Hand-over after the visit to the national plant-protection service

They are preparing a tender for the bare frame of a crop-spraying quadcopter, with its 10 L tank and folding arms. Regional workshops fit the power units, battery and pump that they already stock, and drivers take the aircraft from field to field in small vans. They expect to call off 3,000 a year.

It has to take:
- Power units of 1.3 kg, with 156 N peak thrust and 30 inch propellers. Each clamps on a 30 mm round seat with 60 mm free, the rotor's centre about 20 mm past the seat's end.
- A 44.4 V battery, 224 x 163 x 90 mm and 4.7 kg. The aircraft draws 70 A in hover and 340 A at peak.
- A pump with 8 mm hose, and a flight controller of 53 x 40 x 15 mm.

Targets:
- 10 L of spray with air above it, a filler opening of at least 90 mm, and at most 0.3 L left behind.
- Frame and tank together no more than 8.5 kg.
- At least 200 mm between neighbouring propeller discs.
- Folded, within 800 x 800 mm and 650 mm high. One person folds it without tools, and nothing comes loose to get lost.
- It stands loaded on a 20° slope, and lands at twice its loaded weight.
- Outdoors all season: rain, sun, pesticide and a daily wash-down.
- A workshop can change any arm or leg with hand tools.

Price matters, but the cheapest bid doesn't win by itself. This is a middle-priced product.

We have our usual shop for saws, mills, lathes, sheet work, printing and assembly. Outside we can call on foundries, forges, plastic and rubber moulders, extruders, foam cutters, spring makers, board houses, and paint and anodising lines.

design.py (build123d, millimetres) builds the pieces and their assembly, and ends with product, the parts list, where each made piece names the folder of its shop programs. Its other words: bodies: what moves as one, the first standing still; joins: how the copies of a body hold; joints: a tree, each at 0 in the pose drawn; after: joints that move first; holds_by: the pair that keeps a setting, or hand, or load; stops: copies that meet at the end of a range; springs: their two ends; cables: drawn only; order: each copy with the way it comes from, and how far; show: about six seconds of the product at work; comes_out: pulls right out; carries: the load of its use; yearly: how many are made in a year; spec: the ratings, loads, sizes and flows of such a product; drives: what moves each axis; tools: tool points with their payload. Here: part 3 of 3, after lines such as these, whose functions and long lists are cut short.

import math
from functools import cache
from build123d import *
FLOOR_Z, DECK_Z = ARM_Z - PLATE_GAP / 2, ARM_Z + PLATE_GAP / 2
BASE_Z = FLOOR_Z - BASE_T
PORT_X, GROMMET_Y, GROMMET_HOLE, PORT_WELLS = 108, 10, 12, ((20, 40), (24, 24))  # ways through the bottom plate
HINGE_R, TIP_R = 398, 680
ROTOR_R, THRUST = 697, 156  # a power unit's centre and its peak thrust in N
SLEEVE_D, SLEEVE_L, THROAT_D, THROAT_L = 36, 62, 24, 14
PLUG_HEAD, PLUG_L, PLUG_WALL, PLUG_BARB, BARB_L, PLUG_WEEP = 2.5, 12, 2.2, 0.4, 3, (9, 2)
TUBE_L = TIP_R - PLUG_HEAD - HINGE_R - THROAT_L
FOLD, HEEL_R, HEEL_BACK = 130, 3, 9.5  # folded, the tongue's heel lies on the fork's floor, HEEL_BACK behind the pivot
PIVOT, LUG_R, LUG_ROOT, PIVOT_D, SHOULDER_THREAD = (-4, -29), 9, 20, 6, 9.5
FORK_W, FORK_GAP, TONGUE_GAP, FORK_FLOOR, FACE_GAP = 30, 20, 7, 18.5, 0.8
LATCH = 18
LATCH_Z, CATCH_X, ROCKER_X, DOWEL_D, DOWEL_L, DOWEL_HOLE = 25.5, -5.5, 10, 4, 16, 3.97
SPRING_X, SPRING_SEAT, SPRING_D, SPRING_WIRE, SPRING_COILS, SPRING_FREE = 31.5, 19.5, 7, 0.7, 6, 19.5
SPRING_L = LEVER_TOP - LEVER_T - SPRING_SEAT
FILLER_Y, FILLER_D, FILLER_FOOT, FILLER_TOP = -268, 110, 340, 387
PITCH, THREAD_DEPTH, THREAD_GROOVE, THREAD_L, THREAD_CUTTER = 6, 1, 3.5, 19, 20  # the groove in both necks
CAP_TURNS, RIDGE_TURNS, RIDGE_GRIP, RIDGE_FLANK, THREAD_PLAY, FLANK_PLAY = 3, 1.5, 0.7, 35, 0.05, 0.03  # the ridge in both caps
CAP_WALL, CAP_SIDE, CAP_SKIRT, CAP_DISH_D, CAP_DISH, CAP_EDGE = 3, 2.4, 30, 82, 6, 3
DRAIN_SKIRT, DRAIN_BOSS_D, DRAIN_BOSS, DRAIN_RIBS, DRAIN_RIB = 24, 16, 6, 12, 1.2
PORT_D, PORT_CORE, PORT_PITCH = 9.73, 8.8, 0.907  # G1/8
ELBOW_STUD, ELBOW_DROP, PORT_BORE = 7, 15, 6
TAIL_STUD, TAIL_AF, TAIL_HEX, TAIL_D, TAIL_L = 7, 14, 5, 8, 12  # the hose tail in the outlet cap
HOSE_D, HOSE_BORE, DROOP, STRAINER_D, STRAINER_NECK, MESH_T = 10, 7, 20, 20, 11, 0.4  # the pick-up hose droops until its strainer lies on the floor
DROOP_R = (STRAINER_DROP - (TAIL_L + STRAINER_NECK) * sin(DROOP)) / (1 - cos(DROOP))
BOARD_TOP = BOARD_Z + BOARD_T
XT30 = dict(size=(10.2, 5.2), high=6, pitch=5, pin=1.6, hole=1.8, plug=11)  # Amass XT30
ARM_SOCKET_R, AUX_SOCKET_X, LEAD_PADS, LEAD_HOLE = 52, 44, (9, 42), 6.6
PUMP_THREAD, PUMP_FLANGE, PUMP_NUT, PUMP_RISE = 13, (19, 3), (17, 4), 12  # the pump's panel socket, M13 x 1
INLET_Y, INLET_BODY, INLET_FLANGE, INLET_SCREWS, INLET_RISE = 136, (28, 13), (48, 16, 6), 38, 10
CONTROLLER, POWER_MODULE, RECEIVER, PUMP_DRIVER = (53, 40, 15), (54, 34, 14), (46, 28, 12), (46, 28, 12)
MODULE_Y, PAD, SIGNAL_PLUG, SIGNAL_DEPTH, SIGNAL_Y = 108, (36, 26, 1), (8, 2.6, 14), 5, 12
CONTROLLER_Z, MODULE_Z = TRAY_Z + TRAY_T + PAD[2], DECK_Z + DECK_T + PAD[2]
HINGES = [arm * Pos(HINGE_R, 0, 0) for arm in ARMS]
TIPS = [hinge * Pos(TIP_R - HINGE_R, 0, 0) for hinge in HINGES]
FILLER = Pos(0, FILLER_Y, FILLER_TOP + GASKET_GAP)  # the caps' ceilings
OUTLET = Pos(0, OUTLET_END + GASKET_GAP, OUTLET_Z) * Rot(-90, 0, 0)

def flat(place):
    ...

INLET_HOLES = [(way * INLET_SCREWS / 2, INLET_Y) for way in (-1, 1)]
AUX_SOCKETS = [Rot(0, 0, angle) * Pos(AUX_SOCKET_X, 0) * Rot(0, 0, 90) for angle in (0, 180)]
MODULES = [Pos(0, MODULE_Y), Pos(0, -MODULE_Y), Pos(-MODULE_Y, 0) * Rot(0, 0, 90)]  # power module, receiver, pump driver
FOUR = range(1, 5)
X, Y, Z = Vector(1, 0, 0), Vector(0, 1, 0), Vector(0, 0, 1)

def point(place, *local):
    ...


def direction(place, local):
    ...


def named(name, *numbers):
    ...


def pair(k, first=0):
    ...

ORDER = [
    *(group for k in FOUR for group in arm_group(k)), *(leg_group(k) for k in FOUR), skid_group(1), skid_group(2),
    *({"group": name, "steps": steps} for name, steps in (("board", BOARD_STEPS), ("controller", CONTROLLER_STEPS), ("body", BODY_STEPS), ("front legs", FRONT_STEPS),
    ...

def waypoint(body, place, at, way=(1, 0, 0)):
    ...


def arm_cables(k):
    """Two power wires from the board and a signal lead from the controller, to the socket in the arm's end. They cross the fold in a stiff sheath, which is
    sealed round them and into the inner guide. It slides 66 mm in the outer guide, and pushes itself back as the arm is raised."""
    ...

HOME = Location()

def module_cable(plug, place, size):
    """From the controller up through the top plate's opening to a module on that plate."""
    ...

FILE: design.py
def battery_cable(way, finish):
    x, top = way * LEAD_PADS[0], FLOOR_Z + INLET_RISE
    return {"d": 8.5, "finish": finish, "through": [waypoint("frame", HOME, (x, INLET_Y, top), Z),
                                                    waypoint("frame", HOME, (x, (INLET_Y + LEAD_PADS[1]) / 2, top + 34), -Y),
                                                    waypoint("frame", HOME, (x, LEAD_PADS[1], BOARD_TOP), -Z)]}


def module_supply(way, finish):
    top, y = BOARD_TOP + XT30["high"] + XT30["plug"], way * XT30["pitch"] / 2
    return {"d": 2.4, "finish": finish, "through": [waypoint("frame", HOME, (AUX_SOCKET_X, y, top), Z), waypoint("frame", HOME, (32 - y, 30, MODULE_Z + 7), Y),
                                                    waypoint("frame", HOME, (16 - y, MODULE_Y - POWER_MODULE[1] / 2, MODULE_Z + 7), Y)]}


def pump_leads(way, finish):
    """From the board to the pump's driver, and from its far side round the top plate's edge to the pump's socket."""
    top, y, z = BOARD_TOP + XT30["high"] + XT30["plug"], flat(AUX_SOCKETS[1] * Pos(way * XT30["pitch"] / 2, 0))[1], MODULE_Z + PUMP_DRIVER[2] / 2
    near, far = (side * PUMP_DRIVER[1] / 2 - MODULE_Y for side in (1, -1))
    supply = [waypoint("frame", HOME, (-AUX_SOCKET_X, y, top), Z), waypoint("frame", HOME, (-AUX_SOCKET_X - 14, y + 10, top + 16), (-1, 0, 0.5)),
              waypoint("frame", HOME, (near, y + 12, z), -X)]
    output = [waypoint("frame", HOME, (far, y, z), -X), waypoint("frame", HOME, (far - 14, y, z - 14), -Z),
              waypoint("frame", HOME, (-PORT_X, y, BASE_Z + PUMP_RISE), -Z)]
    return [{"d": 2.4, "finish": finish, "through": through} for through in (supply, output)]


def made(folder, material, finish, **more):
    return {"folder": folder, "material": material, "finish": finish, **more}


def unit(name, material, finish, grams, **more):
    return {"bought": name, "material": material, "finish": finish, "grams": grams, **more}


def fastener(name, finish="stainless steel"):
    return {"bought": name, "material": "stainless steel 304", "finish": finish}


def thread(male, d, pitch, start, end):
    return {"male": male, "d": d, "pitch": pitch, "from": list(start), "to": list(end)}


ALLOY, CASTING, NYLON = "aluminium 6061-T6", "aluminium A380", "PA6-GF30"
ANODISED, PAINTED, BLACK, RED, NATURAL = "#26282b anodised", "#26282b paint", "#26282b plastic", "#e0201c plastic", "#ecece4 plastic"
BLACK_STEEL = "blackened steel"
CAP_OFF = 360 * CAP_TURNS


def every(joint, value):
    return {f"{joint} {k}": value for k in FOUR}


product = {
    "name": "10 L agricultural spraying quadcopter frame with folding arms",
    "yearly": 3000,
    "pieces": {
        "Bottom plate": made("bottom_plate", ALLOY, ANODISED),
        "Top plate": made("top_plate", ALLOY, ANODISED),
        "Canopy": made("canopy", "ASA", RED),
        "Lower shell": made("lower_shell", "ASA", RED),
        # The foam of the seals, the gaskets and the skid sleeves is closed-cell EPDM sponge
        "Canopy seal": made("canopy_seal", "foam", "black foam"),
        "Root seal": made("root_seal", "foam", "black foam"),
        "Arm socket": made("arm_socket", ALLOY, ANODISED),
        "Spacer": made("spacer", ALLOY, ANODISED),
        "Canopy post": made("canopy_post", ALLOY, ANODISED),
        "Inner arm": made("inner_arm", CASTING, PAINTED),
        "Inner hinge": made("inner_hinge", CASTING, PAINTED),
        "Outer hinge": made("outer_hinge", CASTING, PAINTED),
        "Latch lever": made("latch_lever", CASTING, PAINTED),
        "Latch spring": made("latch_spring", "stainless steel 304", BLACK_STEEL),
        "Outer tube": made("outer_tube", ALLOY, ANODISED),
        "Tube plug": made("tube_plug", "TPU", "black rubber"),
        "Lead guide": made("lead_guide", "TPU", "black rubber"),
        "Leg seat": made("leg_seat", CASTING, PAINTED),
        "Front leg": made("front_leg", ALLOY, ANODISED),
        "Rear leg": made("rear_leg", ALLOY, ANODISED),
        "Brace": made("brace", ALLOY, ANODISED),
        "Skid": made("skid", ALLOY, ANODISED),
        "Skid tee": made("skid_tee", NYLON, BLACK),
        "Brace tee": made("brace_tee", NYLON, BLACK),
        "Brace tee cap": made("brace_tee_cap", NYLON, BLACK),
        "Tank collar": made("tank_collar", NYLON, BLACK),
        "Skid sleeve": made("skid_sleeve", "foam", "#303236 foam"),
        "Skid plug": made("skid_plug", "TPU", "black rubber"),
        "Tank": made("tank", "HDPE", NATURAL),
        "Filler cap": made("filler_cap", "PP", NATURAL),
        "Outlet cap": made("outlet_cap", "PP", NATURAL),
        "Filler gasket": made("filler_gasket", "foam", "black foam"),
        "Outlet gasket": made("outlet_gasket", "foam", "black foam"),
        "Distribution board": made("distribution_board", "FR4", "black plastic"),
        "Controller tray": made("controller_tray", "phenolic laminate", "black plastic"),
        # Each screw that has no lock nut is bought with a locking patch (DIN 267-28), which the standard names leave out
        "Clinch nut": fastener("CLINCH M3"),
        "Thread-locked socket screw": fastener("ISO4762 M4x10"),
        "Spacer screw": fastener("ISO7380 M3x8"),
        "Nylon-patch canopy screw": fastener("ISO7380 M4x12", BLACK_STEEL),
        "Shell screw": fastener("ISO7380 M3x8"),
        "Arm bolt": fastener("ISO4762 M6x55"),
        "Hinge clamp screw": fastener("ISO4762 M4x16", BLACK_STEEL),
        "Hinge locating screw": fastener("ISO7380 M4x8", BLACK_STEEL),
        "Pivot nut": fastener("ISO10511 M5", BLACK_STEEL),
        "Latch pin": fastener("ISO2338 4x16"),
        "Catch pin": fastener("ISO2338 4x16"),
        "Thread-locked seat screw": fastener("ISO4762 M4x10"),
        "Seat clamp screw": fastener("ISO4762 M4x16", BLACK_STEEL),
        "Gear clamp screw": fastener("ISO4762 M3x16", BLACK_STEEL),
        "Gear clamp nut": fastener("ISO10511 M3", BLACK_STEEL),
        "Cross bolt": fastener("ISO7380 M3x30", BLACK_STEEL),
        "Cross bolt nut": fastener("ISO10511 M3", BLACK_STEEL),
        "Tank washer": unit("large washer ISO 7093 M5, stainless", "stainless steel 304", "stainless steel", 1.5),
        "Tank screw": fastener("ISO7380 M5x30", BLACK_STEEL),
        "Tank nut": fastener("ISO10511 M5"),
        "Inlet screw": fastener("ISO7380 M3x8"),
        "Tray screw": fastener("ISO4762 M3x35"),
        "Pivot screw": unit("shoulder screw ISO 7379 6 x 30 M5, stainless", "stainless steel 304", BLACK_STEEL, 10,
                            threads=[thread(True, 5, 0.8, (0, 0, -FORK_W), (0, 0, -FORK_W - SHOULDER_THREAD))]),
        "Pivot bush": unit("flanged bronze plain bush 6 x 8 x 10", "phosphor bronze", "bronze", 2.4),
        "Drag sleeve": unit("flanged stainless bush 6 x 8 x 6", "stainless steel 304", BLACK_STEEL, 1.5),
        "Drag spring": unit("disc spring 12 x 5.2 x 0.6, stainless, 500 N", "stainless spring steel 301", BLACK_STEEL, 0.4),
        "Breather": unit("push-in tank breather valve 8 mm", "silicone", NATURAL, 1),
        "Strainer": unit("weighted ball suction strainer 20 mm, 50 mesh, with an 8 mm tail", "stainless steel 304", "stainless steel", 26),
        "Pick-up hose": unit(f"silicone hose {HOSE_BORE} x {HOSE_D}, {2 * TAIL_L + DROOP_R * math.radians(DROOP):.0f} long", "silicone", NATURAL, 3.5),
        "Hose tail": unit("barbed nipple G1/8 x 8 mm", "PP", NATURAL, 1,
                          threads=[thread(True, PORT_D, PORT_PITCH, (0, 0, -TAIL_HEX), (0, 0, -TAIL_HEX - TAIL_STUD))]),
        "Outlet elbow": unit("push-in elbow G1/8 for 8 mm hose", "acetal (POM)", "black plastic", 7,
                             threads=[thread(True, PORT_D, PORT_PITCH, (0, 0, 0), (0, 0, ELBOW_STUD))]),
        "Grommet": unit("blind grommet 12 mm", "rubber EPDM", "black rubber", 1),
        "Board spacer": unit("nylon spacer 6 x 3.2 x 5", "PA6", "white plastic", 0.2),
        "Tray spacer": unit("nylon spacer 6 x 3.2 x 20", "PA6", "white plastic", 0.5),
        "Battery inlet": unit("anti-spark panel connector, 2 poles, 60 V 150 A, 350 A peak, with two brass M3 inserts", "PA6", "yellow plastic", 28,
                              threads=[thread(False, 3, 0.5, (x, 0, 0), (x, 0, INLET_FLANGE[2])) for x, _ in INLET_HOLES]),
        "Arm lead socket": unit("XT90 board socket, 45 A lasting, 90 A peak", "PA6", "yellow plastic", 7),
        "Arm lead plug": unit("XT90 plug, 45 A lasting, 90 A peak", "PA6", "yellow plastic", 7),
        "Motor socket": unit("XT90I cable socket with two signal pins, 45 A lasting, 90 A peak", "PA6", "yellow plastic", 8),
        "Pump socket": unit("sealed panel socket SP13, 2 poles, 250 V 13 A", "PA6", "black plastic", 6,
                            threads=[thread(True, PUMP_THREAD, 1, (0, 0, 0), (0, 0, PUMP_RISE))]),
        "Pump socket nut": unit("lock nut M13 x 1", "PA6", "black plastic", 0.5, threads=[thread(False, PUMP_THREAD, 1, (0, 0, 0), (0, 0, PUMP_NUT[1]))]),
        "Pump driver plug": unit("XT30 plug 15 A", "PA6", "yellow plastic", 1),
        "Auxiliary socket": unit("XT30 board socket 15 A", "PA6", "yellow plastic", 1),
        "Power module plug": unit("XT30 plug 15 A", "PA6", "yellow plastic", 1),
        "Signal plug": unit("keyed 3-pole signal plug, 2.54 mm pitch", "PA6", "black plastic", 0.5),
        "Adhesive pad": unit("double-sided foam pad 36 x 26 x 1", "foam", "grey foam", 0.3),
        "Flight controller": unit("spray drone flight controller with IMU and barometer, 5 V 3 W", ALLOY, "grey paint", 56),
        "Power module": unit("power module 60 V to 5 V 3 A with voltage sensing", ALLOY, "grey paint", 40),
        "Receiver": unit("2.4 GHz radio receiver, 5 V 0.7 W", "ABS", "black plastic", 14),
        "Pump driver": unit("potted pump speed controller 60 V 10 A, PWM input, off without a signal", ALLOY, "grey paint", 25),
    },
    "bodies": {
        "frame": ["Bottom plate-1"],
        **{f"arm {k}": [*(f"{name}-{k}" for name in ("Outer hinge", "Outer tube", "Tube plug", "Motor socket", "Latch pin", "Latch spring")), f"Lead guide-{k + 4}",
                        *named("Pivot bush", *pair(k)), *named("Hinge clamp screw", *pair(k, 8)), *named("Hinge locating screw", *pair(k, 8))] for k in FOUR},
        **{f"lever {k}": [f"Latch lever-{k}"] for k in FOUR},
        "cap": ["Filler cap-1", "Filler gasket-1", "Breather-1"],
        "outlet": ["Outlet cap-1", "Outlet gasket-1", "Hose tail-1", "Pick-up hose-1", "Strainer-1", "Outlet elbow-1"],
    },
    "joins": [
        *([f"{a}-{k}", f"{b}-{k}", how] for k in FOUR for a, b, how in (
            ("Inner arm", "Arm socket", "clamp"), ("Root seal", "Inner arm", "press"), ("Inner arm", "Inner hinge", "clamp"), ("Outer tube", "Outer hinge", "clamp"),
            ("Catch pin", "Inner hinge", "press"), ("Latch pin", "Outer hinge", "press"),
            ("Tube plug", "Outer tube", "press"), ("Motor socket", "Tube plug", "press"),
            ("Arm lead plug", "Arm lead socket", "press"))),
        *([leg, f"{fitting}-{k}", "clamp"] for k, leg in enumerate(named("Front leg") + named("Rear leg"), 1) for fitting in ("Leg seat", "Skid tee", "Tank collar")),
        *([f"Lead guide-{k + first}", f"{half}-{k}", "press"] for k in FOUR for first, half in ((0, "Inner hinge"), (4, "Outer hinge"))),
        *([bush, f"Outer hinge-{k}", "press"] for k in FOUR for bush in named("Pivot bush", *pair(k))),
        *([copy, f"Skid-{k}", "press"] for k in (1, 2) for name in ("Skid sleeve", "Skid plug") for copy in named(name, *pair(k))),
        *([copy, host, how] for name, host, how in (
            ("Clinch nut", "Bottom plate-1", "press"), ("Grommet", "Bottom plate-1", "snap"),
            ("Arm lead socket", "Distribution board-1", "solder"), ("Auxiliary socket", "Distribution board-1", "solder"),
            ("Signal plug", "Flight controller-1", "press"), ("Power module plug", "Auxiliary socket-1", "press"),
            ("Pump driver plug", "Auxiliary socket-2", "press")) for copy in named(name)),
        *([f"Adhesive pad-{k}", host, "glue"] for k, hosts in enumerate(
            (("Controller tray-1", "Flight controller-1"), ("Top plate-1", "Power module-1"), ("Top plate-1", "Receiver-1"),
             ("Top plate-1", "Pump driver-1")), 1) for host in hosts),
        *([f"Front leg-{k}", f"{half}-{k}", "clamp"] for k in (1, 2) for half in ("Brace tee", "Brace tee cap")),
        ["Canopy seal-1", "Bottom plate-1", "glue"],
        ["Pick-up hose-1", "Hose tail-1", "press"], ["Strainer-1", "Pick-up hose-1", "press"],
        ["Filler gasket-1", "Filler cap-1", "snap"], ["Outlet gasket-1", "Outlet cap-1", "snap"], ["Breather-1", "Filler cap-1", "snap"],
    ],

    "joints": [
        # Open, an arm is held by its latch. Unlatched, it drags: the pivot's nut is set to 1350 N on the disc springs, which gives 2 N m
        *({"name": f"fold {k}", "type": "hinge", "on": "frame", "moves": f"arm {k}", "at": point(hinge, PIVOT[0], 0, PIVOT[1]), "axis": direction(hinge, Y),
           "range": [0, FOLD], "after": {f"latch {k}": LATCH}, "holds_by": [f"Latch lever-{k}", f"Catch pin-{k}"]} for k, hinge in enumerate(HINGES, 1)),
        *({"name": f"latch {k}", "type": "hinge", "on": f"arm {k}", "moves": f"lever {k}", "at": point(hinge, ROCKER_X, 0, LATCH_Z), "axis": direction(hinge, Y),
           "range": [0, LATCH]} for k, hinge in enumerate(HINGES, 1)),
        *({"name": name, "type": "screw", "on": "frame", "moves": body, "at": point(place, 0, 0, 0), "axis": direction(place, Z), "pitch": PITCH,
           "range": [0, CAP_OFF], "comes_out": True, "holds_by": [f"{port} gasket-1", "Tank-1"]}
          for name, body, place, port in (("filler cap", "cap", FILLER, "Filler"), ("outlet cap", "outlet", OUTLET, "Outlet"))),
    ],
    "stops": [
        *({"joint": f"fold {k}", "at": at, "between": [f"Outer hinge-{k}", f"Inner hinge-{k}"]} for k in FOUR for at in (0, FOLD)),
        *({"joint": f"latch {k}", "at": at, "between": [f"Latch lever-{k}", f"Outer hinge-{k}"]} for k in FOUR for at in (0, LATCH)),
    ],
    "drives": [],  # the frame is sold without its power units, and every joint is set by hand
    "springs": [{"copy": f"Latch spring-{k}", "from": [f"arm {k}", point(hinge, SPRING_X, 0, SPRING_SEAT)],
                 "to": [f"lever {k}", point(hinge, SPRING_X, 0, SPRING_SEAT + SPRING_L)]} for k, hinge in enumerate(HINGES, 1)],
    # Battery rail: 12 cells, 44.4 V, 70 A in hover, and 340 A for a second or two. It enters at the anti-spark inlet, and two 6 AWG leads take it to the board.
    #   This rail has no fuse, as a blown one would drop the aircraft: the battery's own protection and each motor controller limit the current.
    #   Each power unit (motor and 80 A controller, the buyer's) takes 18 A in hover and 85 A at its peak, through an XT90 and two 12 AWG wires to the XT90I in the tube's end.
    #   The buyer pulls the tube's plug, mates the power unit there, and pushes the pair back into the tube.
    #   The pump driver takes 2 A from the left XT30, and feeds the pump (the buyer's) through the socket under the body. The power module takes 0.4 A from the right one; each has a 5 A fuse.
    # 5 V rail: 3 A from the power module to the flight controller, which feeds the receiver. A lead with signal and ground runs from it to each arm's socket,
    #   and one to the pump driver, which stays off until the controller is armed and calls for spray.
    # The frame has no brake, encoder, fan or stop button: the pilot disarms it and pulls the battery's plug.
    "cables": [
        *(cable for k in FOUR for cable in arm_cables(k)),
        *(cable for way, finish in ((1, "red silicone"), (-1, "black silicone")) for cable in (battery_cable(way, finish), module_supply(way, finish), *pump_leads(way, finish))),
        *(module_cable(plug, place, size) for plug, place, size in zip((4, 5, 6), MODULES, (POWER_MODULE, RECEIVER, PUMP_DRIVER))),
    ],
    "order": ORDER,
    "show": [
        {"move": every("latch", LATCH), "seconds": 0.5},
        {"move": every("fold", 100), "seconds": 1.7},
        {"move": {"filler cap": CAP_OFF}, "seconds": 0.8},
        {"move": {"filler cap": 0}, "seconds": 0.8},
        {"move": every("fold", 0), "seconds": 1.7},
        {"move": every("latch", 0), "seconds": 0.5},
    ],
    "tools": [{"on": "Tank-1", "at": [0, -30, 280], "payload_kg": 10}],
    "carries": [{"on": ["Tank-1"], "newtons": 145}],  # 10 L of spray and a battery of 4.7 kg
    "spec": {
        "grams": 6500,
        "size": [983, 983, 583],
        "volts": 44.4,
        "use": "outdoor, wet",
        "loads": [{"on": f"Outer tube-{k}", "newtons": round(THRUST * (ROTOR_R - HINGE_R) / (THROAT_L + TUBE_L)), "way": [0, 0, 1],
                   "at": point(tip, -PLUG_HEAD, 0, 0)} for k, tip in enumerate(TIPS, 1)],
        "flows": [{"of": "water", "bar": 0.03, "in": [0, FILLER_Y, FILLER_TOP - CAP_SKIRT], "out": point(OUTLET, 0, 17, CAP_WALL + DRAIN_BOSS + ELBOW_DROP), "bore": 5}],
    },
}
